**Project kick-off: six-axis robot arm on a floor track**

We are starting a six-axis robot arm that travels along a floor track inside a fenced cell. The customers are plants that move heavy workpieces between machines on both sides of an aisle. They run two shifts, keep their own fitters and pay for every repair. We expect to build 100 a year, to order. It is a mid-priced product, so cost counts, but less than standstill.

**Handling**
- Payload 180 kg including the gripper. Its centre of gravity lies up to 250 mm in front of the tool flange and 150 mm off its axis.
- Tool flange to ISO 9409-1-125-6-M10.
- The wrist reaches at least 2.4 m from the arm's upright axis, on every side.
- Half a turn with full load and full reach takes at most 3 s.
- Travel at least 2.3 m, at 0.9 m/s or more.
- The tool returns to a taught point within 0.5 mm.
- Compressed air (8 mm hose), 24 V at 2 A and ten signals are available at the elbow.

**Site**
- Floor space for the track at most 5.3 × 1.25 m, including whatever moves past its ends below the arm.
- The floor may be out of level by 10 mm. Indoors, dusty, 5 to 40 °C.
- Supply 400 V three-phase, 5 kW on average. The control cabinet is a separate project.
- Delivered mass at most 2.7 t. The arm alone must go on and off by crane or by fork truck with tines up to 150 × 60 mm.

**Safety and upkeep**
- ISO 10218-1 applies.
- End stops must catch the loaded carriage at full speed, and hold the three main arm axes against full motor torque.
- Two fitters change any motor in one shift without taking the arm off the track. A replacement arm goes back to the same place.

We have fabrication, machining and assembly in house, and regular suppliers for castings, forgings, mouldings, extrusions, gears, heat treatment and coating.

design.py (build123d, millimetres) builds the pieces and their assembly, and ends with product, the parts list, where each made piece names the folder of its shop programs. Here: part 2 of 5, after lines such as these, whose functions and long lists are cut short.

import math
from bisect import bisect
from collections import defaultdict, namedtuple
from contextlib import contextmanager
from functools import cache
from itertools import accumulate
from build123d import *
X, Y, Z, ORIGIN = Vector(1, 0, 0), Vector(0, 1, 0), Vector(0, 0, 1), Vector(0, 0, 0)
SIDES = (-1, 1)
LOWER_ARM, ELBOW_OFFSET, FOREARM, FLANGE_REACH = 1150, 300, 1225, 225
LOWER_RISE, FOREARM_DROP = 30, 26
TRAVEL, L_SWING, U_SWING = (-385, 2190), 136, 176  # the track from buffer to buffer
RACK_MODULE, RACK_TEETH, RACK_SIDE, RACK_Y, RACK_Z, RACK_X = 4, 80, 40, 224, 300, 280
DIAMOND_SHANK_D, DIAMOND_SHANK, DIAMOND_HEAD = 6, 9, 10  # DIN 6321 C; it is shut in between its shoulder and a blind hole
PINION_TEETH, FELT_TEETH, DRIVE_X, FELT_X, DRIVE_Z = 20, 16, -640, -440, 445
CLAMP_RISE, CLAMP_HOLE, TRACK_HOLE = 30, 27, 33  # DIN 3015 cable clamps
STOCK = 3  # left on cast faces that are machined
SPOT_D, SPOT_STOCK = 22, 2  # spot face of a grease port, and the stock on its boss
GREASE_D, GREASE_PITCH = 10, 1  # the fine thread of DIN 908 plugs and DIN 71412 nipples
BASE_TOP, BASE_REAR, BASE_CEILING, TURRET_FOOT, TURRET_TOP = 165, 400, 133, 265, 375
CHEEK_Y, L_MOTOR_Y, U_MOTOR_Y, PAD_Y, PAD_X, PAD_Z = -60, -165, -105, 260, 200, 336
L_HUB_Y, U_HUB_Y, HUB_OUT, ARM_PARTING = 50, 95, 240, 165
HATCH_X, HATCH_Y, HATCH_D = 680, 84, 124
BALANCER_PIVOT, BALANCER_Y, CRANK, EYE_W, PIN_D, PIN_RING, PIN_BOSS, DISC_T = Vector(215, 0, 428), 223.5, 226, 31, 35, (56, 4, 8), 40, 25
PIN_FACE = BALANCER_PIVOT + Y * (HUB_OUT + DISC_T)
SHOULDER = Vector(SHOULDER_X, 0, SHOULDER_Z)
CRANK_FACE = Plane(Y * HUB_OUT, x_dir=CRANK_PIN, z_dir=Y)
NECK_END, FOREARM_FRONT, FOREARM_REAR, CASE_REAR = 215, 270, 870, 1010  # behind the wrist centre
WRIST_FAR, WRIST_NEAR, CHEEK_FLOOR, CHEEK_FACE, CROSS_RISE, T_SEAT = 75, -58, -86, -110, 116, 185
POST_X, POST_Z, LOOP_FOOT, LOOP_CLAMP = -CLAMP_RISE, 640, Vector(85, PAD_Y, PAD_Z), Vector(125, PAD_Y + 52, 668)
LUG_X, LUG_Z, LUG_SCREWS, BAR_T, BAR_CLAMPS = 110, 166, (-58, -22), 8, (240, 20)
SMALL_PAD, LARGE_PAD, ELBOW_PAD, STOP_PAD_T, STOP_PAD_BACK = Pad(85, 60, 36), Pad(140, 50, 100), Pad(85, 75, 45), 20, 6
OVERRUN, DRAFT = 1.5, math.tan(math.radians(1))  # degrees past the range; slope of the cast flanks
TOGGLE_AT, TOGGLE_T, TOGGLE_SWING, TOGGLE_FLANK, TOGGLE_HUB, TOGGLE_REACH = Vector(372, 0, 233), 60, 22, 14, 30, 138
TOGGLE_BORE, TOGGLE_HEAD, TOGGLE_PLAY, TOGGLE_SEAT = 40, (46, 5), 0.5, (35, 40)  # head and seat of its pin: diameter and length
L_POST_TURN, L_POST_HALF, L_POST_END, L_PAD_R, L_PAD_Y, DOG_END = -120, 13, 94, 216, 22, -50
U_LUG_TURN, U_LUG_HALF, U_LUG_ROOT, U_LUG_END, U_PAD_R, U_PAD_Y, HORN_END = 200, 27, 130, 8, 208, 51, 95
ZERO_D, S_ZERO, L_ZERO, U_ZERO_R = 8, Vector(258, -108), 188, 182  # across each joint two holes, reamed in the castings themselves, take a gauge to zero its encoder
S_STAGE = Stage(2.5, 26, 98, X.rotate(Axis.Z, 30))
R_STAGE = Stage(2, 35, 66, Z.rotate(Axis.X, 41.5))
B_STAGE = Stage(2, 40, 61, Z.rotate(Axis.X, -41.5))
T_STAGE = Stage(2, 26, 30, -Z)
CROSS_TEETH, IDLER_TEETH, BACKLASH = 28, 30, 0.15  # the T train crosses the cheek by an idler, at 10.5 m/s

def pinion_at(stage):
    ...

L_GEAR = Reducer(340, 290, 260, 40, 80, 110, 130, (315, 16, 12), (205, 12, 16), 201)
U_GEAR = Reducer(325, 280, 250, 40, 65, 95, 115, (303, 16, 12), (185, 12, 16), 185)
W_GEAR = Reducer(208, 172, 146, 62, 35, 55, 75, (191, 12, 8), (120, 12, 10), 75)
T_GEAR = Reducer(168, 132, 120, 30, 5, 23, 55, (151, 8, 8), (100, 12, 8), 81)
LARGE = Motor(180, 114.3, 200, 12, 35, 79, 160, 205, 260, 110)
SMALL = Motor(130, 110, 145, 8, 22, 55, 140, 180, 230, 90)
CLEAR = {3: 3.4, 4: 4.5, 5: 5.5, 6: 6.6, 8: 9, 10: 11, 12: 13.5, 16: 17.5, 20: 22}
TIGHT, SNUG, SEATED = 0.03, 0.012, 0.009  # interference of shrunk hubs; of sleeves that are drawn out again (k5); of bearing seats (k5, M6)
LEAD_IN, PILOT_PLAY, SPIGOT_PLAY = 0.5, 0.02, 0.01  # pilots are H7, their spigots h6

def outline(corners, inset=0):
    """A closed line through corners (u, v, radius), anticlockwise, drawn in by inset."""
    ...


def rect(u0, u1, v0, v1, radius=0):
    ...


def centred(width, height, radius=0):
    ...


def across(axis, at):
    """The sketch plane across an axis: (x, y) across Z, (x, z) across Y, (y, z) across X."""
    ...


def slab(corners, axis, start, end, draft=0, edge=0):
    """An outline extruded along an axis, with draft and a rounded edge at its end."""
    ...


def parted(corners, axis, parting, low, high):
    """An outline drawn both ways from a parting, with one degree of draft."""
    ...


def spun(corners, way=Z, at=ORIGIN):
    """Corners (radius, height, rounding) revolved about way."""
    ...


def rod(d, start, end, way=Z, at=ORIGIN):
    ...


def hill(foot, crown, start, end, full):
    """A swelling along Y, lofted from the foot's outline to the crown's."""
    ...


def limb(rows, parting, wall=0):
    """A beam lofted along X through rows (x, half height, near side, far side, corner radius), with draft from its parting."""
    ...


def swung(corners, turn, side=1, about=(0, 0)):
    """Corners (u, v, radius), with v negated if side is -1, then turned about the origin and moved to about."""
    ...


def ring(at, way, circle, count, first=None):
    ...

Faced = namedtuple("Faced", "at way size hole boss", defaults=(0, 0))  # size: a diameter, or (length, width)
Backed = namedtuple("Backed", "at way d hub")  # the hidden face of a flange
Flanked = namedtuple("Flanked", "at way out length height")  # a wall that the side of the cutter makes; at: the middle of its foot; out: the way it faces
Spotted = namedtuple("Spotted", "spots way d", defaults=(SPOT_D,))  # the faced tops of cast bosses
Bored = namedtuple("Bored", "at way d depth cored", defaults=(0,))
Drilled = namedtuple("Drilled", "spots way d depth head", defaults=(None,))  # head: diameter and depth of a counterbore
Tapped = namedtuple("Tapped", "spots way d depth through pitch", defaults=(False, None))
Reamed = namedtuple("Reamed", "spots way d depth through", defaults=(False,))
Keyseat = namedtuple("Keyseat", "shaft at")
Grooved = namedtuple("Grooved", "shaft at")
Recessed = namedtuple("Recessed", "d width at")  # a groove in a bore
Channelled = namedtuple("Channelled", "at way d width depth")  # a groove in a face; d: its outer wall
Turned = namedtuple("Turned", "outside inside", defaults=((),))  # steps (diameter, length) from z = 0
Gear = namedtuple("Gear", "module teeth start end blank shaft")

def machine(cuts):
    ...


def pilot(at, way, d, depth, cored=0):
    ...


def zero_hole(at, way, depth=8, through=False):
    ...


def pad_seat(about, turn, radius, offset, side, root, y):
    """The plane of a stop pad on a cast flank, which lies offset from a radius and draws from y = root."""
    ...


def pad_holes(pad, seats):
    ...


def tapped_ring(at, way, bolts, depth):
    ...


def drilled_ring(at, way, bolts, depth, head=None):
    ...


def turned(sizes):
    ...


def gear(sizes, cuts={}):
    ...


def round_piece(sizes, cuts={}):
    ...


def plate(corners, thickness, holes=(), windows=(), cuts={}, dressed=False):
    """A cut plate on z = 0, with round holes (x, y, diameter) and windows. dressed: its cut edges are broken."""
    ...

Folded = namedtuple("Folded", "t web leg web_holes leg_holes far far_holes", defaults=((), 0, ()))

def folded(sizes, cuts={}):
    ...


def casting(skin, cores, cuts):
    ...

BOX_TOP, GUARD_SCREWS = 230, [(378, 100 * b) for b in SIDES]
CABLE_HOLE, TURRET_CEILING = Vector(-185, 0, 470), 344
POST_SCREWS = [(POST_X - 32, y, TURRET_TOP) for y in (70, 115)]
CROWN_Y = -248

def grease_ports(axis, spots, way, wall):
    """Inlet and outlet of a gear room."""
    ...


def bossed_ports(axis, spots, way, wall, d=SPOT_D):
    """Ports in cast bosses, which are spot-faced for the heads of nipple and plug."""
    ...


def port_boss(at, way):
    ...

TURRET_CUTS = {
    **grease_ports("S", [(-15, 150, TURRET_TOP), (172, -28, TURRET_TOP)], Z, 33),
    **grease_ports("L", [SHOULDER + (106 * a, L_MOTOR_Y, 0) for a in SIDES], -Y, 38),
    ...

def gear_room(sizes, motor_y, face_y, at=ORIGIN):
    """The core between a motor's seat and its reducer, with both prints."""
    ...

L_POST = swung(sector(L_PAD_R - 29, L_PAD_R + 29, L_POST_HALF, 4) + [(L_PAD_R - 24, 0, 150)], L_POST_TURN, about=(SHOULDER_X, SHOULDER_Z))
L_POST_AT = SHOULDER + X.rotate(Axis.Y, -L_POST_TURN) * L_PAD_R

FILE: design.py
@cache
def turret_skin():
    parting = CHEEK_Y + STOCK
    cheek = [(-503, 298, 75), (205, 298, 25), (205, 520, 120), (20, 735, 380), (-270, 828, 280), (-503, 828, 176)]
    crown = [(-250, 318, 30), (120, 318, 15), (120, 480, 60), (-10, 620, 120), (-120, 645, 100), (-250, 645, 60)]
    deck, rim = rect(-262, 305, 301, 370, 22), rect(-100, 130, 308, 362, 16)
    with BuildPart() as part:
        add(hill(cheek, crown, parting, CROWN_Y, 1.5))
        add([hill(deck, rim, parting, side, 1.3) for side in (-243, 250)])
        add(spun([(0, TURRET_FOOT - STOCK), (226, TURRET_FOOT - STOCK), (228, 320), (0, 320)]))
        add(slab(rect(-102, 278, 325, TURRET_TOP + 8, 12), Y, parting, 214, 1, 5))  # seat of the S motor
        for x in (-PAD_X, PAD_X):
            add([slab(rect(x - 62, x + 62, PAD_Z - 39, PAD_Z + 37, 14), Y, parting, side * (PAD_Y + STOCK), 1) for side in SIDES])
        add(spun([(0, 0), (42, 0), (36, PAD_Y + STOCK - parting), (0, PAD_Y + STOCK - parting)], Y, (LOOP_FOOT.X, parting, LOOP_FOOT.Z)))
        left, right, top = BALANCER_PIVOT.X - PIN_BOSS, BALANCER_PIVOT.X + PIN_BOSS, BALANCER_PIVOT.Z + PIN_BOSS
        add(slab([(left, 350, 4), (right, 350, 4), (right, top, PIN_BOSS - 1), (left, top, PIN_BOSS - 1)], Y, HUB_OUT, PIN_FACE.Y + STOCK, 1))  # lug of the balancer
        add(slab(rect(left + 2, right - 2, 352, 386, 4), Y, 205, HUB_OUT + 4))
        dog = [(-270, 250, 4), (-237, 250, 4), (-237, 268, 2), (-215, 268, 2), (-215, 350, 4), (-258, 350, 4), (-270, 300, 20)]  # of the S stop; its bevels lie flat on the toggle
        bevels = [(-210, 22), (-261, 22), (-271, 22 - 10 * math.tan(math.radians(TOGGLE_SWING + OVERRUN)))]
        add(slab(dog, Y, -30, 30) & slab(bevels + [(x, -y) for x, y in bevels[::-1]], Z, 240, 360))
        add(slab(rect(-385, -285, 780, 850, 16), Y, parting, -112, 3, 6))  # zeroing lug
        add(slab(L_POST, Y, parting, L_POST_END, 1))
        add(spun([(0, -270), (131, -270), (127, L_MOTOR_Y - STOCK, 5), (0, L_MOTOR_Y - STOCK)], Y, SHOULDER), mode=Mode.SUBTRACT)
    return part.part


@cache
def turret_cores():
    room = [(-482, 316, 55), (183, 316, 20), (183, 512, 100), (8, 714, 360), (-200, 780, 30), (-480, 600, 30)]
    crown = [(-240, 335, 20), (110, 335, 15), (110, 475, 60), (-15, 608, 120), (-120, 632, 30), (-250, 560, 30)]
    with BuildPart() as cheek:
        add(hill(room, crown, CHEEK_Y - 12, -233, 1.5))
        add(spun([(0, -92), (68, -92, 12), (72, 0), (0, 0)], Y, L_POST_AT), mode=Mode.SUBTRACT)
        add([rod(340, -300, 0, Y, SHOULDER), spun([(0, 300), (208, 300), (208, 360, 10), (0, 360)])], mode=Mode.SUBTRACT)
        add([slab(rect(x - 56, x + 56, 300, PAD_Z + 24, 10), Y, -300, -218) for x in (-PAD_X, PAD_X)], mode=Mode.SUBTRACT)
        add(slab([(-110, 430, 25), (130, 430, 25), (130, 510, 40), (-10, 660, 40), (-110, 660, 25)], Y, CHEEK_Y - 20, CHEEK_Y + 20, 2))
        add(spun([(0, -290), (35, -290), (40, CHEEK_Y + 20), (0, CHEEK_Y + 20)], Y, CABLE_HOLE))
    gears = spun([(0, 240), (194, 240), (192.5, TURRET_CEILING, 6), (54, TURRET_CEILING), (53, 410), (0, 410)])
    with BuildPart() as pockets:  # under the deck
        add(slab([(45, 150), (218, 0), (218, -222, 10), (248, -222, 10), (250, -165, 20), (282, -110, 20), (282, 50, 20), (248, 140, 20), (248, 222, 15), (45, 222, 6)], Z, 285, 344, edge=4))
        add(slab([(-248, 30, 8), (-142, 30), (-60, 150), (-60, 222, 6), (-248, 222, 15)], Z, 285, 354, edge=4))
        add(spun([(0, 280), (228.5, 280), (228.5, 306), (208, 322), (208, 360), (0, 360)]), mode=Mode.SUBTRACT)
    return [cheek.part, gears, gear_room(L_GEAR, L_MOTOR_Y, CHEEK_Y, SHOULDER), pockets.part]


def make_turret():
    return casting(turret_skin(), turret_cores(), TURRET_CUTS)


# ======================================================================== Lower arm (origin on the L axis, X toward the U axis)
ARM_ROWS = [(70, 156, 62, 233, 44), (240, 133, 69, 233, 48), (410, 124, 78, 233, 50), (580, 122, 87, 233, 50),
            (750, 122, 94, 233, 50), (920, 125, 100, 233, 46), (1110, 134, 104, 233, 42)]
ELBOW = X * LOWER_ARM
CRANK_RING, ELBOW_COVER_RING, HATCH_RING = (326, 12, 12), (258, 6, 6), (104, 4, 5)
ZERO_LUGS = [Rot(0, -60, 0) * Pos(198, ARM_PARTING, 0), Pos(ELBOW) * Rot(0, 65, 0) * Pos(U_ZERO_R, ARM_PARTING, 0)]
HUB_FLOOR, HUB_CAP_D, HUB_CAP_T, HUB_CAP_RING = 30, 140, 5, (124, 6, 6)  # a cap on each hub's floor closes the reducer's grease room
HUB_O_RING, HUB_SEAL_DEPTH = (100, 3), 2.3  # one against the carrier and one under the cap, squeezed 23%
HUB_SEAL_D = HUB_O_RING[0] + 2 * HUB_O_RING[1]
DOG_FACE = STOP_PAD_T - (ARM_PARTING - CHEEK_Y - STOCK) * DRAFT
DOG = [(177, DOG_FACE, 5), (246, DOG_FACE, 5), (239, DOG_FACE + 32, 12), (152, DOG_FACE + 76, 6)]
DOG_ROOT = [(150, DOG_FACE + 1, 4), (186, DOG_FACE + 1, 4), (156, DOG_FACE + 72, 4), (135, DOG_FACE + 72, 4)]
DOG_ENDS = [(L_POST_TURN - LOWER_RISE + (L_POST_HALF + OVERRUN) * side - swing, side) for side, swing in ((1, 0), (-1, L_SWING))]  # turn of each face, and the side that its dog is on
U_LUG = swung(rect(U_PAD_R - ELBOW_PAD.width / 2 - 3, U_PAD_R + ELBOW_PAD.width / 2 + 3, -U_LUG_HALF, U_LUG_HALF, 4), U_LUG_TURN, about=(LOWER_ARM, 0))
U_PAD_SEATS = [pad_seat(ELBOW, U_LUG_TURN, U_PAD_R, U_LUG_HALF, side, U_LUG_ROOT, U_PAD_Y) for side in SIDES]
LOWER_ARM_CUTS = {
    "tooling": Drilled([lug.position + Y * 12 for lug in ZERO_LUGS], Y, CLEAR[6], 24),
    **{name: cut for hub, at, y, sizes, d in (("L", ORIGIN, L_HUB_Y, L_GEAR, 370), ("U", ELBOW, U_HUB_Y, U_GEAR, 300)) for name, cut in {
        hub + " face": Faced(at + Y * (y - 4), -Y, d - 26, 80),
        hub + " pilot": pilot(at + Y * (y - 4), -Y, sizes.output, 4, 80),
        hub + " carrier seal": Bored(at + Y * y, -Y, HUB_SEAL_D, HUB_SEAL_DEPTH, 80),
        hub + " rim": Faced(at + Y * HUB_OUT, Y, d, d - 90),
        hub + " floor": Faced(at + Y * (y + HUB_FLOOR), Y, sizes.output_ring[0] + 32, 80),
        hub + " cap seal": Bored(at + Y * (y + HUB_FLOOR), Y, HUB_SEAL_D, HUB_SEAL_DEPTH, 80),
        hub + " cap": tapped_ring(at + Y * (y + HUB_FLOOR), Y, HUB_CAP_RING, 14),
        hub + " output": drilled_ring(at + Y * (y + HUB_FLOOR), Y, sizes.output_ring, HUB_FLOOR)}.items()},
    **pad_holes(ELBOW_PAD, U_PAD_SEATS),
    "L zero": zero_hole(X * L_ZERO, -Y, 15),
    "U zero": zero_hole(ZERO_LUGS[1].position + Y * 12, Y, 24, True),
    "crank": Tapped([CRANK_FACE.from_local_coords(spot) for spot in ring(ORIGIN, Z, *CRANK_RING[:2])], Y, CRANK_RING[2], 20),
    "cover": tapped_ring(ELBOW + Y * HUB_OUT, Y, ELBOW_COVER_RING, 13),
    "hatch face": Faced((HATCH_X, HATCH_Y, 0), -Y, HATCH_D + 16, 70),
    "hatch": tapped_ring((HATCH_X, HATCH_Y, 0), -Y, HATCH_RING, 11)}


@cache
def lower_arm_skin():
    with BuildPart() as part:
        add(limb(ARM_ROWS, ARM_PARTING))
        for at, y, r in ((ORIGIN, L_HUB_Y - 4 - STOCK, 185), (ELBOW, U_HUB_Y - 4 - STOCK, 150)):
            add(spun([(0, y), (r - 7, y, 18), (r, ARM_PARTING), (r - 4, HUB_OUT + STOCK, 6), (0, HUB_OUT + STOCK)], Y, at))
        add([lug * slab(rect(-48, 14, -17, 17, 12), Y, 0, 12 * side, 4) for lug in ZERO_LUGS for side in SIDES])
        add(spun([(0, HATCH_Y - STOCK), (HATCH_D / 2 + 1, HATCH_Y - STOCK), (HATCH_D / 2 + 8, 112), (0, 112)], Y, X * HATCH_X))
        fillet(part.edges(Select.NEW), 5)
        for end in DOG_ENDS:
            add([slab(swung(DOG, *end), Y, ARM_PARTING, DOG_END, 1), slab(swung(DOG, *end), Y, ARM_PARTING, ARM_PARTING + 6, 1, 4),
                 slab(swung(DOG_ROOT, *end), Y, ARM_PARTING, L_HUB_Y - 4 - STOCK, 1)])
        add(spun([(0, 0), (13, 0, 3), (16, 76), (0, 76)], Y, X * L_ZERO))  # zeroing boss
        add(slab(U_LUG, Y, U_LUG_ROOT, U_LUG_END, 1))
        gusset = {U_LUG_END + 8: [(-218, -94, 2), (-205, -94, 2), (-205, -62, 2), (-229, -62, 2)], 120: [(-335, -98, 4), (-200, -100, 4), (-200, -54, 4), (-335, -84, 4)]}
        add(Solid.make_loft([across(Y, y) * outline(swung(corners, 0, about=(LOWER_ARM, 0))) for y, corners in gusset.items()], ruled=True))
    return part.part


@cache
def lower_arm_cores():
    with BuildPart() as part:
        add(limb(ARM_ROWS, ARM_PARTING, 12))
        add([rod(d, 0, 300, Y, at) for at, d in ((ORIGIN, 344), (ELBOW, 274))], mode=Mode.SUBTRACT)
        add(slab(rect(LOWER_ARM - 262, LOWER_ARM - 60, -140, -20, 16), Y, 90, U_LUG_ROOT, 3, 6), mode=Mode.SUBTRACT)  # solid under the stops
        add(slab(rect(60, 215, 62, 170, 16), Y, 50, 100, 3, 6), mode=Mode.SUBTRACT)
        add(slab(rect(135, 212, -60, 60, 25), X, 100, LOWER_ARM - 80))  # cable way through both hubs
        for at, y, r in ((ORIGIN, L_HUB_Y + HUB_FLOOR + STOCK, 149), (ELBOW, U_HUB_Y + HUB_FLOOR + STOCK, 119)):
            add(spun([(0, y - 80), (42, y - 80), (45, y), (r - 3, y, 10), (r, HUB_OUT + STOCK), (r - 3, 290), (0, 290)], Y, at))
        add(spun([(0, 40), (38, 40), (41, 130), (0, 130)], Y, X * HATCH_X))
    return [part.part]


def make_lower_arm():
    return casting(lower_arm_skin(), lower_arm_cores(), LOWER_ARM_CUTS)


# ======================================================================== Elbow housing (origin on the U axis, the forearm along -X)
CASE_FRONT_AT, CASE_REAR_AT = Vector(FOREARM_REAR - FOREARM, 0, ELBOW_OFFSET), Vector(CASE_REAR - FOREARM, 0, ELBOW_OFFSET)
WRIST_STAGES = {"R": R_STAGE, "B": B_STAGE, "T": T_STAGE}
FOREARM_RING, FOREARM_SPIGOT, FOREARM_FLANGE_T, WASHER_T = (216, 12, 12), 146, 21.5, 2.5  # each screw is drawn to 45 kN: 146 MPa under its washer
OUTLET_Y, OUTLET_AT, OUTLETS, OUTLET_SCREWS = -120, (-255, 150), (-52, 0, 52), (-90, 90)
CASE_PORTS = [Vector(-285, 137, z) for z in (385, 280)]
CASE_VENT, CASE_SPOT_D = Vector(-290, STOCK, 450), 32
FOREARM_SCREWS, FOREARM_DOWEL = ring(ORIGIN, X, *FOREARM_RING[:2], 0), ring(ORIGIN, X, *FOREARM_RING[:2])[0]
STEADY_PIN_AT, STEADY_PIN_SEAT = CASE_FRONT_AT + X * 28 + pinion_at(R_STAGE), (24, 20)  # carries the far end of the R pinion; bored with its motor's pilot
U_FOLDED, HORN_FACE = U_LUG_TURN + LOWER_RISE - FOREARM_DROP, U_LUG_HALF + STOP_PAD_T - (U_LUG_ROOT - STOCK) * DRAFT
HORN = [(162, HORN_FACE, 3), (249, HORN_FACE, 6), (245, 78, 12), (140, 120, 6), (126, 111, 4), (149, 81, 160)]
HORN_ROOT = [(135, HORN_FACE, 6), *HORN[1:4], (105, 97, 6)]
HORN_ENDS = [(U_FOLDED + U_SWING + OVERRUN, 1), (U_FOLDED - OVERRUN, -1)]  # turn of the lug as it meets each horn, and the side that this is on
PORT_D, USER_GLAND = 20, Vector(-172, -112, 118)  # the tool's wires and air enter the housing here
ELBOW_CUTS = {
    **grease_ports("U", ring(Y * U_MOTOR_Y, -Y, 204, 4, 0), -Y, 38),
    **bossed_ports("case", CASE_PORTS, Y, 62, CASE_SPOT_D),
    **bossed_ports("case top", [CASE_VENT], Z, 28, CASE_SPOT_D),
    "tooling": Drilled([(OUTLET_AT[0], 63, z) for z in (95, 135)], Y, CLEAR[6], 25),
    "U face": Faced(ORIGIN, Y, U_GEAR.flange + 4, 260),
    "U pilot": pilot(ORIGIN, Y, U_GEAR.body, 22, 266),
    "U datum": Bored(Y * (U_MOTOR_Y + 34), Y, 68, 10, 60),  # cut with the reducer's pilot; the motor's pilot is centred on it
    "U case": tapped_ring(ORIGIN, Y, U_GEAR.case_ring, 23),
    "U zero": zero_hole(X.rotate(Axis.Y, -52) * U_ZERO_R + Y * HORN_END, Y, 15),
    "U motor face": Faced(Y * U_MOTOR_Y, -Y, 246, 60),
    "U motor pilot": pilot(Y * U_MOTOR_Y, -Y, LARGE.pilot, 12, 60),
    "U seal": Bored(Y * (U_MOTOR_Y + 12), -Y, 72, 14, 60),
    "U motor": tapped_ring(Y * U_MOTOR_Y, -Y, (LARGE.circle, 4, 12), 22),
    "outlet face": Faced((OUTLET_AT[0], OUTLET_Y, OUTLET_AT[1]), -Y, (110, 230)),
    "outlet": Tapped([(OUTLET_AT[0], OUTLET_Y, OUTLET_AT[1] + z) for z in OUTLET_SCREWS], -Y, 5, 10),
    "front": Faced(CASE_FRONT_AT, -X, 246, 130),
    "forearm pilot": pilot(CASE_FRONT_AT, -X, FOREARM_SPIGOT, 30, 134),
    "forearm": Tapped([CASE_FRONT_AT + spot for spot in FOREARM_SCREWS], -X, FOREARM_RING[2], 19),
    "dowel": Reamed([CASE_FRONT_AT + FOREARM_DOWEL], -X, DIAMOND_SHANK_D, DIAMOND_SHANK + 1),
    "gland": Tapped([USER_GLAND], -Y, PORT_D, 20, True, 1.5),
    "upper seats": Faced(CASE_REAR_AT + Z * 78, X, (300, 160)),
    "lower seat": Faced(CASE_REAR_AT - Z * 44, X, (146, 162)),
    **{axis + " motor pilot": pilot(CASE_REAR_AT + pinion_at(stage), X, SMALL.pilot, 24, 98) for axis, stage in WRIST_STAGES.items()},
    "steady pin": Bored(STEADY_PIN_AT, X, *STEADY_PIN_SEAT),
    **{axis + " motor": tapped_ring(CASE_REAR_AT + pinion_at(stage), X, (SMALL.circle, 4, 8), 16) for axis, stage in WRIST_STAGES.items()},
    "lug face": Faced((LUG_X, -40, LUG_Z), Z, (80, 120)),
    "lug": Tapped([(LUG_X, y, LUG_Z) for y in LUG_SCREWS], Z, 8, 16)}


@cache
def elbow_skin():
    neck = [(-352, 85, 130), (-90, -135, 60), (20, 0, 30), (-60, 150, 20), (-170, 275, 40), (-352, 275, 20)]
    crown = [(-305, 85, 90), (-95, -85, 40), (-20, 0, 20), (-85, 135, 15), (-190, 255, 30), (-305, 255, 15)]

    def case(x, low, high, top, radius):
        side = [(80, 172, 50), (low, 236, 60), (high, top, radius)]
        return across(X, x) * outline([(STOCK, 168, 400), *side, (STOCK, top + 5, 400), *((-y, z, r) for y, z, r in side[::-1])])

    with BuildPart() as part:
        add([hill(neck, crown, STOCK, side, 1.6) for side in (-112, 62)])
        add(spun([(0, -139.5), (163, -139.5, 24), (170, STOCK), (0, STOCK)], Y))  # the rim stands level with the gear case, to lie flat on the mill
        add(slab(rect(-76, 90, 172, 300, 6), X, CASE_REAR_AT.X, 0), mode=Mode.SUBTRACT)  # room for the T motor
        add(Solid.make_loft([case(CASE_FRONT_AT.X - STOCK, 124, 126, 431, 62), case(CASE_REAR_AT.X + STOCK, 128, 141, 444, 30)], ruled=True))  # gear case
        add(slab(rect(OUTLET_AT[0] - 41, OUTLET_AT[0] + 41, 44, 256, 40), Y, -40, OUTLET_Y - STOCK, 1.5))  # pad of the outlet plate
        add([spun([(0, -20), (18, -20), (13.5, SPOT_STOCK, 2), (0, SPOT_STOCK)], Y, spot) for spot in CASE_PORTS])
        add(slab([(50, 80, 10), (138, 60, 10), (LUG_X + 26, LUG_Z + 5, 8), (LUG_X - 26, LUG_Z + 5, 8)], Y, STOCK, -80, 1.5, 4))  # lug for the cable bar
        add(spun([(0, STOCK), (174, STOCK), (184, 70), (0, 70)], Y), mode=Mode.SUBTRACT)
        add(slab(swung(rect(100, 300, -120, HORN_FACE + 6), *HORN_ENDS[1]), Y, STOCK, 80), mode=Mode.SUBTRACT)  # way of the lower arm's lug
        for end in HORN_ENDS:
            add([slab(swung(HORN, *end), Y, STOCK, HORN_END, 1), slab(swung(HORN_ROOT, *end), Y, STOCK, -55, 1.5, 4)])
        add(spun([(0, -16), (17, -16), (12.5, SPOT_STOCK, 2), (0, SPOT_STOCK)], Z, CASE_VENT))
        add(slab(rect(-280, -236, 276, 344, 10), Y, -150, -125, 8), mode=Mode.SUBTRACT)  # recess in the gear case's side
        add(spun([(0, -145), (135, -145), (128, U_MOTOR_Y - STOCK, 4), (0, U_MOTOR_Y - STOCK)], Y), mode=Mode.SUBTRACT)
    return part.part


@cache
def elbow_cores():
    with BuildPart() as gears:
        add(slab([(52, 187, 40), (82, 290, 60), (119, 340, 40), (117, 425, 49), (-117, 425, 49), (-119, 340, 40), (-82, 290, 60), (-52, 187, 40)], X, STEADY_PIN_AT.X, CASE_REAR_AT.X - 23))
        add(rod(138, -25, 40, X, CASE_FRONT_AT))
        add([rod(102, -40, 25, X, CASE_REAR_AT + pinion_at(stage)) for stage in WRIST_STAGES.values()])
    with BuildPart() as neck:
        add(slab([(-300, 95, 40), (-110, -65), (-100, 120, 10), (-130, 156, 10), (-300, 156, 15)], Y, -92, 40))
        add(spun([(0, -100), (153, -100), (153, -45), (168, -35), (168, -12), (194, -12), (194, 50), (0, 50)], Y), mode=Mode.SUBTRACT)
        add(slab(rect(OUTLET_AT[0] - 24, OUTLET_AT[0] + 24, 78, 152, 20), Y, -80, -160, 1.5))
        add(slab(rect(OUTLET_AT[0] - 20, OUTLET_AT[0] + 20, 120, 222, 18), Y, -80, -160, 1.5))
    return [gears.part, neck.part, gear_room(U_GEAR, U_MOTOR_Y, 0)]


def make_elbow_housing():
    return casting(elbow_skin(), elbow_cores(), ELBOW_CUTS)


# ======================================================================== Forearm and wrist housing (origin at the wrist centre, X toward the elbow)
R_WALL = 306  # closes the grease room behind the R reducer
R_PORTS = {"R inlet": -Y, "R outlet": -Z}
R_PORT_X, R_PORT_R = R_WALL - 8, 108
FOREARM_CUTS = {
    **{name: cut for port, way in R_PORTS.items() for name, cut in bossed_ports(port, [X * R_PORT_X + way * R_PORT_R], way, 30).items()},
    "spigot end": Faced(X * (FOREARM_REAR + 6), X, 250, 60),
    "rear": Faced(X * FOREARM_REAR, X, 250, boss=FOREARM_SPIGOT - SPIGOT_PLAY),
    "bearing": Bored(X * (FOREARM_REAR + 6), X, 75 - SEATED, 16, 62),
    "rear seal": Bored(X * (FOREARM_REAR - 10), X, 68, 10, 62),
    "under the heads": Backed(X * (FOREARM_REAR - FOREARM_FLANGE_T), X, 250, 188),
    "flange": Drilled([X * FOREARM_REAR + spot for spot in FOREARM_SCREWS], X, CLEAR[FOREARM_RING[2]], FOREARM_FLANGE_T),
    "dowel": Reamed([X * FOREARM_REAR + FOREARM_DOWEL], X, 12, DIAMOND_HEAD - LEAD_IN),
    "front": Faced(X * FOREARM_FRONT, -X, 220, 150),
    "pilot": pilot(X * FOREARM_FRONT, -X, W_GEAR.body, 22, 160),
    "wall": Bored(X * (R_WALL - 8), -X, 84, 8, 62),
    "front seal": Bored(X * R_WALL, -X, 68, 10, 62),
    "zero": zero_hole((FOREARM_FRONT + 9, 105.2, 0), Y),
    "case": tapped_ring(X * FOREARM_FRONT, -X, W_GEAR.case_ring, 27)}


@cache
def forearm_skin():
    front, rear = FOREARM_FRONT - STOCK, FOREARM_REAR + 6 + STOCK
    with BuildPart() as part:
        add(spun([(0, front - 5), (105, front - 5), (106, 338, 40), (70, 408, 90), (70, 682, 30), (79, 694, 20), (82, 748, 20), (90, 758, 14),
                  (92, 842.5, 3), (120, 846), (120, rear + 5), (0, rear + 5)], X))
        add(parted(rect(front - 1.8, rear + 1.8, -140, 140), Z, 0, -130, 130), mode=Mode.INTERSECT)
        add([port_boss(X * R_PORT_X + way * R_PORT_R, way) for way in R_PORTS.values()])
    return part.part


@cache
def forearm_cores():  # it follows the steps of the outside, so that the wall thickens toward the riser on the flange
    return [spun([(0, 180), (82, 184), (82, R_WALL - 4, 5), (31, R_WALL - 2), (31, R_WALL + 16), (82, R_WALL + 18, 6), (80, 340, 30), (59, 395, 60), (59, 686, 20), (66, 700, 30),
                  (68, 750, 20), (74, 764, 30), (76, 834, 12), (31, 842), (31, 960), (0, 962)], X)]


def make_forearm():  # in the T6 temper
    return casting(forearm_skin(), forearm_cores(), FOREARM_CUTS)


WRIST_PORT_X, SLEEVE_LOCK_Y = 140, -48
WRIST_FACE_RING = (138, 2)  # an O-ring against each carrier, outside its screws, squeezed 25%
WRIST_CHANNEL = (WRIST_FACE_RING[0] + 2 * WRIST_FACE_RING[1], 2.7, 1.5)
WRIST_CUTS = {
    "neck": Faced(X * (NECK_END + 4), X, 176, 70),
    "R pilot": pilot(X * (NECK_END + 4), X, W_GEAR.output, 4, 80),
    "quill": Bored(X * NECK_END, X, 90, 24, 80),
    "R output": tapped_ring(X * NECK_END, X, W_GEAR.output_ring, 18),
    "R seal": Channelled(X * NECK_END, X, *WRIST_CHANNEL),
    "far face": Faced(Y * (WRIST_FAR + 4), Y, 170, 70),
    "B pilot": pilot(Y * (WRIST_FAR + 4), Y, W_GEAR.output, 4, 80),
    "B output": tapped_ring(Y * WRIST_FAR, Y, W_GEAR.output_ring, 18),
    "B seal": Channelled(Y * WRIST_FAR, Y, *WRIST_CHANNEL),
    "near face": Faced(Y * WRIST_NEAR, -Y, 130, 40),
    "sleeve": Bored(Y * WRIST_NEAR, -Y, 60, 23, 48),
    **{name: cut for port, way in (("grease inlet", Y), ("grease outlet", -Y)) for name, cut in {
        port + " seat": Drilled([X * WRIST_PORT_X + way * 57], way, 6, 17, (16, 4)), port: Tapped([X * WRIST_PORT_X + way * 53], way, GREASE_D, 12, True, GREASE_PITCH)}.items()}}
WRIST_LOCK = {"way": Drilled([(0, SLEEVE_LOCK_Y, -61)], -Z, CLEAR[6], 18), "set screw": Tapped([(0, SLEEVE_LOCK_Y, -42)], -Z, 6, 12, True),
              "B zero": zero_hole((0, 66, -79), -Z), "R zero": zero_hole((NECK_END - 9, 83, 0), Y)}


@cache
def wrist_skin():
    far, near, end = WRIST_FAR + 4 + STOCK, WRIST_NEAR - STOCK, NECK_END + 4 + STOCK
    with BuildPart() as part:
        add(spun([(0, near - 2), (60, near - 2, 8), (64, 25, 20), (79, 50, 8), (79, far + 4), (0, far + 4)], Y))
        add(parted(rect(-100, 100, near - 1, far + 1.4), Z, 0, -90, 90), mode=Mode.INTERSECT)
        add(spun([(0, 10), (51, 10), (51, 120, 100), (59, 166, 12), (83, 192, 6), (83, end + 4), (0, end + 4)], X))
        fillet(part.edges(Select.NEW), 8)
        add(parted(rect(-100, end + 1.5, -100, 100), Z, 0, -90, 90), mode=Mode.INTERSECT)
    return part.part


@cache
def wrist_cores():
    with BuildPart() as part:
        add(spun([(0, -112), (25, -110), (25, -36), (50, -36, 10), (52, 40, 10), (43, 52), (43, 130), (0, 132)], Y))
        add(spun([(0, 20), (41.5, 20), (41.5, 280), (0, 282)], X))
    return [part.part]


def make_wrist_housing():
    return casting(wrist_skin(), wrist_cores(), WRIST_CUTS | WRIST_LOCK)


# ======================================================================== Bend body (origin at the wrist centre, Z toward the flange)
B_SEAT, CAP_RING = WRIST_FAR + W_GEAR.front, (232, 6, 6)
CHEEK = rect(-77, 77, -80, CROSS_RISE + 70, 58)
CHEEK_SCREWS = [(0, -71), *((x * a, z) for a in SIDES for x, z in ((69, -10), (66, CROSS_RISE / 2), (69, CROSS_RISE + 10)))]
IDLER_AT, IDLER_SEAT = Vector(0, CHEEK_FLOOR, CROSS_RISE / 2), 25
B_SEAL, B_SEAL_FLOOR = (60, 75, 8), WRIST_NEAR - 6  # runs on the sleeve, behind the near bearing, and closes the cheek; a lip backs it
T_PORTS = {port: (Vector(47, 0, 115).rotate(Axis.Z, turn), X.rotate(Axis.Y, 47).rotate(Axis.Z, turn)) for port, turn in (("T inlet", 150), ("T outlet", 30))}
BEND_CUTS = {
    "B face": Faced(Y * B_SEAT, Y, 262, 150),
    "B pilot": pilot(Y * B_SEAT, Y, W_GEAR.body, 29, 160),
    "B case": tapped_ring(Y * B_SEAT, Y, W_GEAR.case_ring, 17),
    "cap": tapped_ring(Y * B_SEAT, Y, CAP_RING, 12),
    "cheek face": Faced((0, CHEEK_FACE, 53), -Y, (170, 280)),
    "lower gear": Bored(Y * CHEEK_FACE, -Y, 124, CHEEK_FLOOR - CHEEK_FACE, 54),
    "upper gear": Bored(Y * CHEEK_FACE + Z * CROSS_RISE, -Y, 124, CHEEK_FLOOR - CHEEK_FACE, 44),
    "idler": Bored(Y * CHEEK_FACE + Z * IDLER_AT.Z, -Y, 76, CHEEK_FLOOR - CHEEK_FACE),
    "idler pin": Reamed([IDLER_AT], -Y, 15, IDLER_SEAT, True),
    "bearing": Bored(Y * CHEEK_FLOOR, -Y, 85 - SEATED, 13, 56),
    "seal": Bored(Y * (CHEEK_FLOOR + 13), -Y, B_SEAL[1], B_SEAL_FLOOR - CHEEK_FLOOR - 13, 56),
    "lip": Bored(Y * B_SEAL_FLOOR, -Y, B_SEAL[0] + 5, 4, 56),
    "sleeve": Bored(Y * CHEEK_FLOOR + Z * CROSS_RISE, -Y, 60, 49, 46),
    "cover": Tapped([(x, CHEEK_FACE, z) for x, z in CHEEK_SCREWS], -Y, 5, 11),
    "T face": Faced(Z * T_SEAT, Z, 180, 110),
    "T pilot": pilot(Z * T_SEAT, Z, T_GEAR.body, 33, 46),
    "T case": tapped_ring(Z * T_SEAT, Z, T_GEAR.case_ring, 17)}
BEND_LOCK = {"set screw": Tapped([(-40, SLEEVE_LOCK_Y, CROSS_RISE)], -X, 6, 10, True), "B zero": zero_hole((-126.5, 96, 0), -X), "T zero": zero_hole((-87, 0, T_SEAT - 10), -X, 6),
             **{name: cut for port, (at, way) in T_PORTS.items() for name, cut in grease_ports(port, [at], way, 32).items()}}


def flanked_seat(at, out):
    """The far ring stands in a spot facer's way: the side of an end mill faces the boss."""
    way = Y.cross(out).normalized() * -math.copysign(1, out.X)
    return Flanked(at - way * SPOT_D / 2, way, out, SPOT_D, SPOT_D)


BEND_SEATS = {port + " seat": flanked_seat(*place) for port, place in T_PORTS.items()}


@cache
def bend_skin():
    with BuildPart() as part:
        add(spun([(0, 81), (9, 81), (74, 142, 30), (87, 162, 20), (87, T_SEAT + STOCK), (0, T_SEAT + STOCK)]))
        add(spun([(0, -70), (41, -70), (38, -28), (36, 8, 25), (0, 8)], Y, Z * CROSS_RISE))
        add([port_boss(*port) for port in T_PORTS.values()])
        add(slab(CHEEK, Y, WRIST_NEAR - 3, CHEEK_FACE - STOCK, 1.5))
        add(slab(rect(-54, 54, 134, T_SEAT - 3, 14), Y, 30, 92))  # bridge to the far ring
        add(slab([(-104, 62, 8), (104, 62, 8), (55, T_SEAT - 1, 24), (-55, T_SEAT - 1, 24)], Y, WRIST_FAR + 7, B_SEAT - 2, 1.5, 5))
        add(spun([(0, WRIST_FAR + 7), (127, WRIST_FAR + 7), (126, B_SEAT + STOCK), (0, B_SEAT + STOCK)], Y))
    return part.part


@cache
def bend_cores():
    pocket = [(0, -146), (53, -146), (55, CHEEK_FLOOR - STOCK, 6)]
    with BuildPart() as gears:
        add(spun([(0, 112), (30, 112, 12), (31, 156), (62, 156), (62, 210), (0, 210)]))
        add(spun([*pocket, (23.5, CHEEK_FLOOR - STOCK), (24.5, -46), (28.5, -38), (28.5, -8, 8), (0, -8)], Y, Z * CROSS_RISE))
    return [gears.part, spun([*pocket, (28.5, CHEEK_FLOOR - STOCK), (29.5, -55), (82, 60), (81, 150), (0, 150)], Y) - rod(400, -56, 78, Y)]


def make_bend_body():
    return casting(bend_skin(), bend_cores(), BEND_CUTS | BEND_SEATS | BEND_LOCK)


# ---- Cast covers of the wrist, standing on z = 0; their joints and the forearm's flange take liquid gasket, which is left out
CAP_H, CHEEK_BOSS_H = 60, 16
CAP_PORTS, CHEEK_PORTS = ring(Z * CAP_H, Z, 140, 2), [Vector(0, y, CHEEK_BOSS_H) for y in (-40, CROSS_RISE + 36)]
CAP_CUTS = {"face": Faced(ORIGIN, -Z, 262, 200), "bore": Bored(ORIGIN, -Z, W_GEAR.flange + 2, 29),
            "rim": Faced(Z * 10, Z, 262, boss=221), "screws": drilled_ring(Z * 10, Z, CAP_RING, 10), "grease seats": Spotted(CAP_PORTS, Z), "grease": Tapped(CAP_PORTS, Z, GREASE_D, 9, True, GREASE_PITCH)}
CHEEK_COVER_CUTS = {"face": Faced((0, 53, 0), -Z, (170, 280)), "screws": Drilled([(x, y, 9) for x, y in CHEEK_SCREWS], Z, CLEAR[5], 9, (10, 2)),
                    "grease seats": Spotted(CHEEK_PORTS, Z), "grease": Tapped(CHEEK_PORTS, Z, GREASE_D, 7, True, GREASE_PITCH)}


@cache
def wrist_cap_skin():
    with BuildPart() as part:
        add(spun([(103.4, -STOCK), (126, -STOCK), (125, 12), (110, 12), (109, 33, 10), (90, 56, 16), (0, CAP_H), (0, CAP_H - 5), (88, 51, 11), (102.6, 32, 6)]))
        add([spun([(0, -5), (12, -5), (9, SPOT_STOCK), (0, SPOT_STOCK)], Z, spot) for spot in CAP_PORTS])
    return part.part


def make_wrist_cap():
    return casting(wrist_cap_skin(), [], CAP_CUTS)


@cache
def cheek_cover_skin():
    with BuildPart() as part:
        add(slab(rect(-75, 75, -78, CROSS_RISE + 68, 56), Z, -STOCK, 9, 1.5))
        add(slab(rect(-59, 59, -62, CROSS_RISE + 58, 48), Z, 6, 15, 30, 4))
        add([spun([(0, -2), (10, -2), (8, SPOT_STOCK), (0, SPOT_STOCK)], Z, spot) for spot in CHEEK_PORTS])
        add(slab(rect(-55, 55, -58, CROSS_RISE + 54, 46), Z, -STOCK, 9, 20, 3), mode=Mode.SUBTRACT)
    return part.part


def make_cheek_cover():
    return casting(cheek_cover_skin(), [], CHEEK_COVER_CUTS)


# ======================================================================== Gears and shafts
# The arm's spur gears run at 10 to 16 m/s. They are finish-hobbed to DIN 7 in quenched and tempered bar and then gas-nitrided, so that no quench warps their flanks;
# these bear 530 MPa at the rated torques and 840 at the peaks, of 1000. Only the slow track pinion is carburised.
def wheel(module, teeth, before, width, after, shaft, seat=()):
    """A keyed spur gear: steps before the teeth, their width, steps after them, and a bearing seat in the far end."""
    outside = [*before, (module * (teeth + 2), width), *after]
    start, length = sum(step[1] for step in before), sum(step[1] for step in outside)
    return Gear(module, teeth, start, start + width, Turned(outside, [(shaft, length - sum(step[1] for step in seat)), *seat]), shaft)


def motor_pinion(stage, motor, hub, teeth_at, width, seat=()):
    """Its ground bore slides onto the motor's keyed shaft (H6/h6). A keeper and a screw in the shaft's end clamp it against the shoulder,
    so that no force of fitting goes through the motor's bearings. teeth_at: from the motor's flange."""
    grip, before = motor.reach + KEEPER_GAP - PINION_GAP, teeth_at - PINION_GAP
    beyond = before + width - grip - sum(step[1] for step in seat)
    outside = [(hub, before), (stage.module * (stage.pinion + 2), width)] + [(hub, -beyond)] * (beyond < 0)
    inside = [(motor.shaft + SPIGOT_PLAY, grip)] + [(KEEPERS[motor.shaft][0] + 1, beyond), *seat] * (beyond > 0)
    return Gear(stage.module, stage.pinion, before, before + width, Turned(outside, inside), motor.shaft)


PINION_GAP, FACE = 10, 20  # from a motor's flange to the shoulder of its shaft; width of the wrist gears
KEEPERS, KEEPER_GAP = {SMALL.shaft: (30, 4), LARGE.shaft: (45, 8)}, 0.5  # diameter and thickness by shaft; they stand clear of its end
SUNK_HEAD = 26.9  # ISO 10642 M12
R_PLANE, B_PLANE, T_PLANE = 901, 924, 965  # front faces of the wrist gears, behind the wrist centre
TRACK_HUB = 33
TRACK_PINION = wheel(RACK_MODULE, PINION_TEETH, [], RACK_SIDE, [(64, TRACK_HUB)], 40)  # shrunk on, it grips with 1200 Nm against a peak of 440; the key backs it up
S_PINION = motor_pinion(S_STAGE, LARGE, 56, 55, 29)  # clamped with 50 kN, its shoulder holds 115 Nm against a peak of 87; the wrist's, with 25 kN, 39 against 28; the keys back this up
PINIONS = {axis: motor_pinion(WRIST_STAGES[axis], SMALL, 40, CASE_REAR - plane - FACE, FACE, seat)
           for axis, plane, seat in (("R", R_PLANE, [(35 - SEATED, 11)]), ("B", B_PLANE, []), ("T", T_PLANE, []))}  # the long R pinion has a bearing under its teeth

STEADY_PIN = Turned([(STEADY_PIN_SEAT[0] + TIGHT, STEADY_PIN_SEAT[1] + 1), (15 - SPIGOT_PLAY, 14)])  # the bearing floats on it (g6)
R_WHEEL = wheel(2, R_STAGE.wheel, [(53, 3), (66, 22)], FACE, [], 45, [(50, 2), (55 - SEATED, 13)])
B_WHEEL = wheel(2, B_STAGE.wheel, [(36, 3)], 12, [(56, 26)], 30, [(37, 2), (42 - SEATED, 13)])
T_WHEEL = wheel(2, T_STAGE.wheel, [(23, 3)], FACE - 3, [], 15)
CROSS_GEAR = wheel(2, CROSS_TEETH, [(23, 3)], 18, [], 15)
IDLER_GEAR = wheel(2, IDLER_TEETH, [], 18, [(44, 5)], 31, [(35 - SEATED, 21)])._replace(shaft=0)
IDLER_GROOVE = Recessed(37, 1.6, IDLER_GEAR.end)  # DIN 472: the bearing's outer ring lies between the shoulder and a circlip
CENTRE_GEAR = wheel(S_STAGE.module, S_STAGE.wheel, [], 25, [], 116)._replace(shaft=0)
CENTRE_RING, CENTRE_SEAT = (140, 6, 8), 128
CENTRE_GEAR_CUTS = {"screws": drilled_ring(Z * 25, Z, CENTRE_RING, 25)}
R_WHEEL_CUTS = {"set screw": Tapped([(0, 33, 12)], Y, 6, 11, True)}
B_WHEEL_CUTS = {"set screw": Tapped([(0, 28, 20.5)], Y, 6, 13.5, True)}
MITRE_SCREWS = {15: Tapped([(0, 15, 31.5)], Y, 6, 7.5, True), 30: Tapped([(0, 26, 58)], Y, 6, 11, True)}

MITRE_BACK, LARGE_MITRE_FLOOR, LARGE_MITRE_BACK, INNER_FRONT, OUTER_FRONT = 36, 38, 70, 15, 225
SPACER_T, THRUST_WASHER_T = 2, 2.75  # the spacers are picked from a set, to give each pair of mitres its backlash
SLEEVE_FRONT, QUILL_FRONT, MIDDLE_FRONT = MITRE_BACK + SPACER_T, LARGE_MITRE_BACK + SPACER_T, MITRE_BACK + SPACER_T + 2 * THRUST_WASHER_T
# Each bearing is pressed home against a shoulder or a circlip. collar: its diameter, and the lengths of the seats before and behind it
Shaft = namedtuple("Shaft", "d bore length keys collar grooves seat", defaults=((), None))
OUTER_TUBE = Shaft(45, 35, R_PLANE + 5 - OUTER_FRONT, (30, R_PLANE - 9 - OUTER_FRONT), (50, 66, 46))  # two lip seals run on its collar, on hardened and ground tracks (DIN 3760)
MIDDLE_TUBE = Shaft(30, 20, B_PLANE + 23 - MIDDLE_FRONT, (13.5, B_PLANE + 10 - MIDDLE_FRONT), (33, QUILL_FRONT + 13 - MIDDLE_FRONT, 39), seat=(21 - SNUG, 12))
INNER_SHAFT = Shaft(15, 0, T_PLANE + FACE - INNER_FRONT, (12, T_PLANE + 6 - INNER_FRONT), None, [Grooved(15, T_PLANE + at - INNER_FRONT) for at in (-17.1, FACE - 3)])
SLEEVE_LONG = 2 - CHEEK_FLOOR - SLEEVE_FRONT
CROSS_SHAFT = Shaft(15, 0, SLEEVE_LONG + 47, (12, SLEEVE_LONG + 33), (19, 34, 35), [Grooved(15, SLEEVE_LONG + 44)])
B_SHAFT = Turned([(30 + SEATED, LARGE_MITRE_BACK - LARGE_MITRE_FLOOR), (38, 14), (45.04, 56)])  # ground; shrunk into the reducer's input
B_SHAFT_CUTS = {"mitre": Keyseat(30, 17), "reducer": Keyseat(45, 72)}
SLEEVE = Turned([(66, 2), (60 + SNUG, SLEEVE_LONG - 2)], [(35 - SEATED, 11), (30, SLEEVE_LONG - 22), (35 - SEATED, 11)])  # ground outside, where the seal runs
SLEEVE_CUTS = {"puller": Tapped(ring(ORIGIN, -Z, 48, 2), -Z, 5, 10)}
IDLER_COLLAR = 7
IDLER_PIN = Turned([(15 + TIGHT, IDLER_SEAT), (21, IDLER_COLLAR), (15 + SEATED, 19)])
IDLER_PIN_CUTS = {"circlip": Grooved(15, IDLER_SEAT + IDLER_COLLAR + 16)}
QUILL = Turned([(70, NECK_END - 24 - QUILL_FRONT), (90 + TIGHT, 24)], [(55 - SEATED, 13), (50, NECK_END - 13 - QUILL_FRONT)])  # carries a bearing right behind the B mitre
STEADY_AT = 490  # a bush here lifts the inner shaft's whirling speed to 8800 rpm; it runs at 3600
PIN_HEAD = 8
PIN = Turned([(72, PIN_HEAD), (PIN_D - 0.01, DISC_T + EYE_W + 8)])  # quenched and tempered bar, with no step where it bends: 109 MPa
PIN_CUTS = {"screws": drilled_ring(ORIGIN, -Z, PIN_RING, PIN_HEAD), "circlip": Grooved(PIN_D, PIN_HEAD + DISC_T + EYE_W + 2)}
FLANGE_O_RING, FLANGE_SOCKET = (54, 3), 3  # it lies against the carrier, squeezed 23%; with the web over it, it closes the T reducer's grease room
FLANGE = Turned([(148, 7), (160, 13)], [(T_GEAR.output + PILOT_PLAY, FLANGE_SOCKET), (FLANGE_O_RING[0] + 2 * FLANGE_O_RING[1], HUB_SEAL_DEPTH), (0, 9 - HUB_SEAL_DEPTH), (80, 8)])  # ISO 9409-1-125-6-M10
FLANGE_CUTS = {"reducer": drilled_ring(Z * 20, Z, T_GEAR.output_ring, 17, (14, 9)),
               "tool": Tapped(ring(Z * 20, Z, 125, 6, 0), Z, 10, 11), "dowel": Reamed(ring(Z * 20, Z, 125, 1, 30), Z, 10, 10), "zero": zero_hole((-80, 0, 13.5), -X, 6)}


def shaft(sizes):
    d, (collar, front, rear) = sizes.d + SEATED, sizes.collar or (0, 0, 0)
    with BuildPart() as part:
        add(turned(Turned([(d, front), (collar, sizes.length - front - rear), (d, rear)] if collar else [(d, sizes.length)])))
        if sizes.bore:
            add(rod(sizes.bore, 0, sizes.length), mode=Mode.SUBTRACT)
        if sizes.seat:
            add(rod(sizes.seat[0], 0, sizes.seat[1]), mode=Mode.SUBTRACT)
        machine(dict(enumerate([*sizes.grooves, *(Keyseat(sizes.d, at) for at in sizes.keys)])))
    return part.part


def make_track_pinion():
    return gear(TRACK_PINION)


def make_s_pinion():
    return gear(S_PINION)


def make_centre_gear():
    return gear(CENTRE_GEAR, CENTRE_GEAR_CUTS)


def make_r_pinion():
    return gear(PINIONS["R"])


def make_b_pinion():
    return gear(PINIONS["B"])


def make_t_pinion():
    return gear(PINIONS["T"])


def make_r_wheel():
    return gear(R_WHEEL, R_WHEEL_CUTS)


def make_b_wheel():
    return gear(B_WHEEL, B_WHEEL_CUTS)


def make_t_wheel():
    return gear(T_WHEEL)


def make_cross_gear():
    return gear(CROSS_GEAR)


def make_idler_gear():
    return gear(IDLER_GEAR, {"circlip": IDLER_GROOVE})


def make_idler_pin():
    return round_piece(IDLER_PIN, IDLER_PIN_CUTS)


def make_outer_tube():
    return shaft(OUTER_TUBE)


def make_middle_tube():
    return shaft(MIDDLE_TUBE)


def make_inner_shaft():
    return shaft(INNER_SHAFT)


def make_cross_shaft():
    return shaft(CROSS_SHAFT)


def make_b_shaft():
    return round_piece(B_SHAFT, B_SHAFT_CUTS)


def make_bearing_sleeve():
    return round_piece(SLEEVE, SLEEVE_CUTS)


def make_bearing_quill():
    return round_piece(QUILL)


def make_balancer_pin():
    return round_piece(PIN, PIN_CUTS)


def make_keeper_disc():
    return plate(centred(56, 56, 28), 5, [(0, 0, CLEAR[12])])


def make_small_keeper():
    return disc(*KEEPERS[SMALL.shaft], hole=CLEAR[SMALL.screw])


def make_large_keeper():
    d, t = KEEPERS[LARGE.shaft]
    with BuildPart() as part:
        add(disc(d, t))
        with Locations((0, 0, t)):
            CounterSinkHole(CLEAR[LARGE.screw] / 2, SUNK_HEAD / 2, counter_sink_angle=90)
    return part.part


def make_steady_pin():
    return round_piece(STEADY_PIN)


def make_tool_flange():
    return round_piece(FLANGE, FLANGE_CUTS)


# ======================================================================== Plates and brackets of the arm
BUSH_SCREWS, COVER_T, PANEL_T, HATCH_T = (-36, 36), 6, 5, 3
SOCKETS, SOCKET_SCREWS = (-64, 64), [(16 * a, 51.5 * b) for a in SIDES for b in SIDES]  # size 16B heavy-duty housing
BOARD, BOARD_T, BOARD_SCREWS, STANDOFF = (60, 110), 1.6, [(25 * a, 50 * b) for a in SIDES for b in SIDES], 12
CELLS = [(11 * a, 16) for a in SIDES]  # plus pins of two AA holders
LID_SCREWS = [(28 * a, 67 * b) for a in SIDES for b in SIDES]
LID_CUTS = {"standoffs": Drilled([(x, y, HATCH_T) for x, y in BOARD_SCREWS], Z, 4.2, HATCH_T)}
CRANK_AT = Vector(CRANK, 0, DISC_T)
CRANK_DISC_CUTS = {"rim": drilled_ring(Z * DISC_T, Z, CRANK_RING, DISC_T, (20, 12)), "pilot": pilot(CRANK_AT, Z, PIN_D, DISC_T + 0.5, 30),
                   "pin": Tapped(ring(CRANK_AT, Z, *PIN_RING[:2]), Z, PIN_RING[2], DISC_T, True), "bush": Tapped([(x, 0, DISC_T) for x in BUSH_SCREWS], Z, 6, DISC_T, True)}
ELBOW_COVER_CUTS = {"bush": Tapped([(x, 0, COVER_T) for x in BUSH_SCREWS], Z, 6, COVER_T, True)}
SHELF_DROP, SHELF_SCREW, SHELF_REACH = 87, 20, 195
USER_PORTS = [(x, 74) for x in SOCKETS]  # the tool's air and its signals
PANEL_CUTS = {"sockets": Tapped([(x + u, v, PANEL_T) for x in SOCKETS for u, v in SOCKET_SCREWS], Z, 4, PANEL_T, True),
              "user ports": Tapped([(x, y, PANEL_T) for x, y in USER_PORTS], Z, PORT_D, PANEL_T, True, 1.5),
              "shelf": Tapped([(x, SHELF_SCREW - SHELF_DROP, 0) for x in SOCKETS], -Z, 5, PANEL_T, True),
              "lid": Tapped([(x, y, PANEL_T) for x, y in LID_SCREWS], Z, 4, PANEL_T, True)}
OUTLET_CUTS = {"ports": Tapped([(0, y, PANEL_T) for y in OUTLETS], Z, PORT_D, PANEL_T, True, 1.5)}
POST_H, LOOP_H, LOOP_OUT = POST_Z - TURRET_TOP, LOOP_CLAMP.Z - LOOP_FOOT.Z, LOOP_CLAMP.Y - LOOP_FOOT.Y
CABLE_POST = Folded(6, [(-135, 0), (-50, 0), (-50, 150, 30), (38, POST_H - 25, 8), (38, POST_H + 18, 8), (-55, POST_H + 18, 8), (-135, 150, 30)], 48, [],
                    [(-y, POST_X - x, CLEAR[8]) for x, y, _ in POST_SCREWS])
POST_CUTS = {"clamp": Tapped([(CLAMP_HOLE * k, POST_H, 0) for k in SIDES], -Z, 6, CABLE_POST.t, True)}
LOOP_POST = Folded(8, [(-34, 0), (34, 0), (34, LOOP_OUT - 20, 6), (LOOP_H + 38, LOOP_OUT - 20, 8), (LOOP_H + 38, LOOP_OUT + 20, 8), (-34, LOOP_OUT + 35, 8)], 60, [],
                   [(18 * k, LOOP_CLAMP.X + 8 - LOOP_FOOT.X, CLEAR[8]) for k in SIDES])
LOOP_POST_CUTS = {"clamp": Tapped([(LOOP_H + CLAMP_HOLE * k, LOOP_OUT, LOOP_POST.t) for k in SIDES], Z, 6, LOOP_POST.t, True)}
SHELF = Folded(4, [(-76, 0), (76, 0), (76, 40, 8), (38, SHELF_REACH + 18, 8), (-38, SHELF_REACH + 18, 8), (-76, 40, 8)], 28, [],
               [(x, SHELF_SCREW, CLEAR[5]) for x in SOCKETS] + [(x, SHELF_DROP + y, CLEAR[5]) for x, y in LID_SCREWS if y < 0])
SHELF_CUTS = {"clamp": Tapped([(CLAMP_HOLE * k, SHELF_REACH, SHELF.t) for k in SIDES], Z, 6, SHELF.t, True)}
GUARD_X, GUARD_H, GUARD_FOOT, GUARD_YS = 40, 140, 17, (70, 190)
CABLE_BAR_CUTS = {"clamps": Tapped([(CLAMP_HOLE * a, y, BAR_T) for a in SIDES for y in BAR_CLAMPS], Z, 6, BAR_T, True),
                  "guard": Tapped([(GUARD_X - GUARD_FOOT, y, BAR_T) for y in GUARD_YS], Z, 6, BAR_T, True)}
CABLE_GUARD = Folded(3, [(-220, 0), (-40, 0), (-40, GUARD_H, 8), (-220, GUARD_H, 70)], 26, [], [(-y, GUARD_FOOT, CLEAR[6]) for y in GUARD_YS])
TOGGLE_FACE = (TOGGLE_REACH + TOGGLE_HUB + 30, 2 * TOGGLE_HUB + 20)
TOGGLE_CUTS = {"underside": Faced(X * (TOGGLE_REACH - TOGGLE_HUB) / 2, -Z, TOGGLE_FACE), "top": Faced(X * (TOGGLE_REACH - TOGGLE_HUB) / 2 + Z * TOGGLE_T, Z, TOGGLE_FACE),
               "recess": Bored(Z * TOGGLE_T, Z, TOGGLE_HEAD[0] + 2, TOGGLE_HEAD[1]), "pivot": Bored(Z * (TOGGLE_T - TOGGLE_HEAD[1]), Z, TOGGLE_BORE, TOGGLE_T - TOGGLE_HEAD[1] + 0.5)}
TOGGLE_PIN = Turned([TOGGLE_HEAD, (TOGGLE_BORE - 0.1, TOGGLE_T - TOGGLE_HEAD[1] + TOGGLE_PLAY), (TOGGLE_SEAT[0] + 0.05, TOGGLE_SEAT[1])])  # pressed home (H7/s6) to its shoulder, where it bends with 145 MPa
POCKET_W, POCKET_H, POCKET_WALL, POCKET_R, POCKET_LONG, POCKET_Y, POCKET_Z, SHIPPING_T = 200, 120, 10, 14, 60, 220, 128, 15


def disc(d, thickness, bolts=None, hole=0, cuts={}, dressed=False):
    holes = [(spot.X, spot.Y, CLEAR[bolts[2]]) for spot in ring(ORIGIN, Z, *bolts[:2])] if bolts else []
    return plate(centred(d, d, d / 2), thickness, holes + [(0, 0, hole)] * bool(hole), cuts=cuts, dressed=dressed)


def make_crank_disc():
    r = 178
    slope = math.asin((r - PIN_BOSS) / CRANK)
    shoulder = r * math.tan(slope / 2)
    return plate([(r / math.sin(slope), 0, PIN_BOSS), (shoulder, r, r), (-r, r, r), (-r, -r, r), (shoulder, -r, r)], DISC_T, [(0, 0, 50)], cuts=CRANK_DISC_CUTS, dressed=True)


def make_elbow_cover():
    return disc(312, COVER_T, ELBOW_COVER_RING, 50, ELBOW_COVER_CUTS, dressed=True)


def make_hub_cap():
    return disc(HUB_CAP_D, HUB_CAP_T, HUB_CAP_RING)


def make_stop_toggle():  # its milled faces and its bore stay bare, and are greased
    with BuildPart() as part:
        with BuildSketch() as sketch:
            Circle(TOGGLE_HUB)
            add(Face(outline(rect(0, TOGGLE_REACH, -TOGGLE_FLANK, TOGGLE_FLANK, 8))))
            fillet([corner for corner in sketch.vertices() if abs(Vector(corner).length - TOGGLE_HUB) < 0.01 and corner.X > 0], 6)
        extrude(amount=TOGGLE_T)
        machine(TOGGLE_CUTS)
    return part.part


def make_toggle_pin():
    return round_piece(TOGGLE_PIN)


def make_connector_guard():
    half = [(408, -44, 10), (362, -72, 4), (362, -128, 6), (525, -128, 15)]
    return plate(half + [(x, -y, r) for x, y, r in half[::-1]], PANEL_T, [(x, y, CLEAR[6]) for x, y in GUARD_SCREWS])


def make_clamp_shelf():
    return folded(SHELF, SHELF_CUTS)


def make_loop_post():
    return folded(LOOP_POST, LOOP_POST_CUTS)


def make_hatch():
    return disc(HATCH_D, HATCH_T, HATCH_RING)
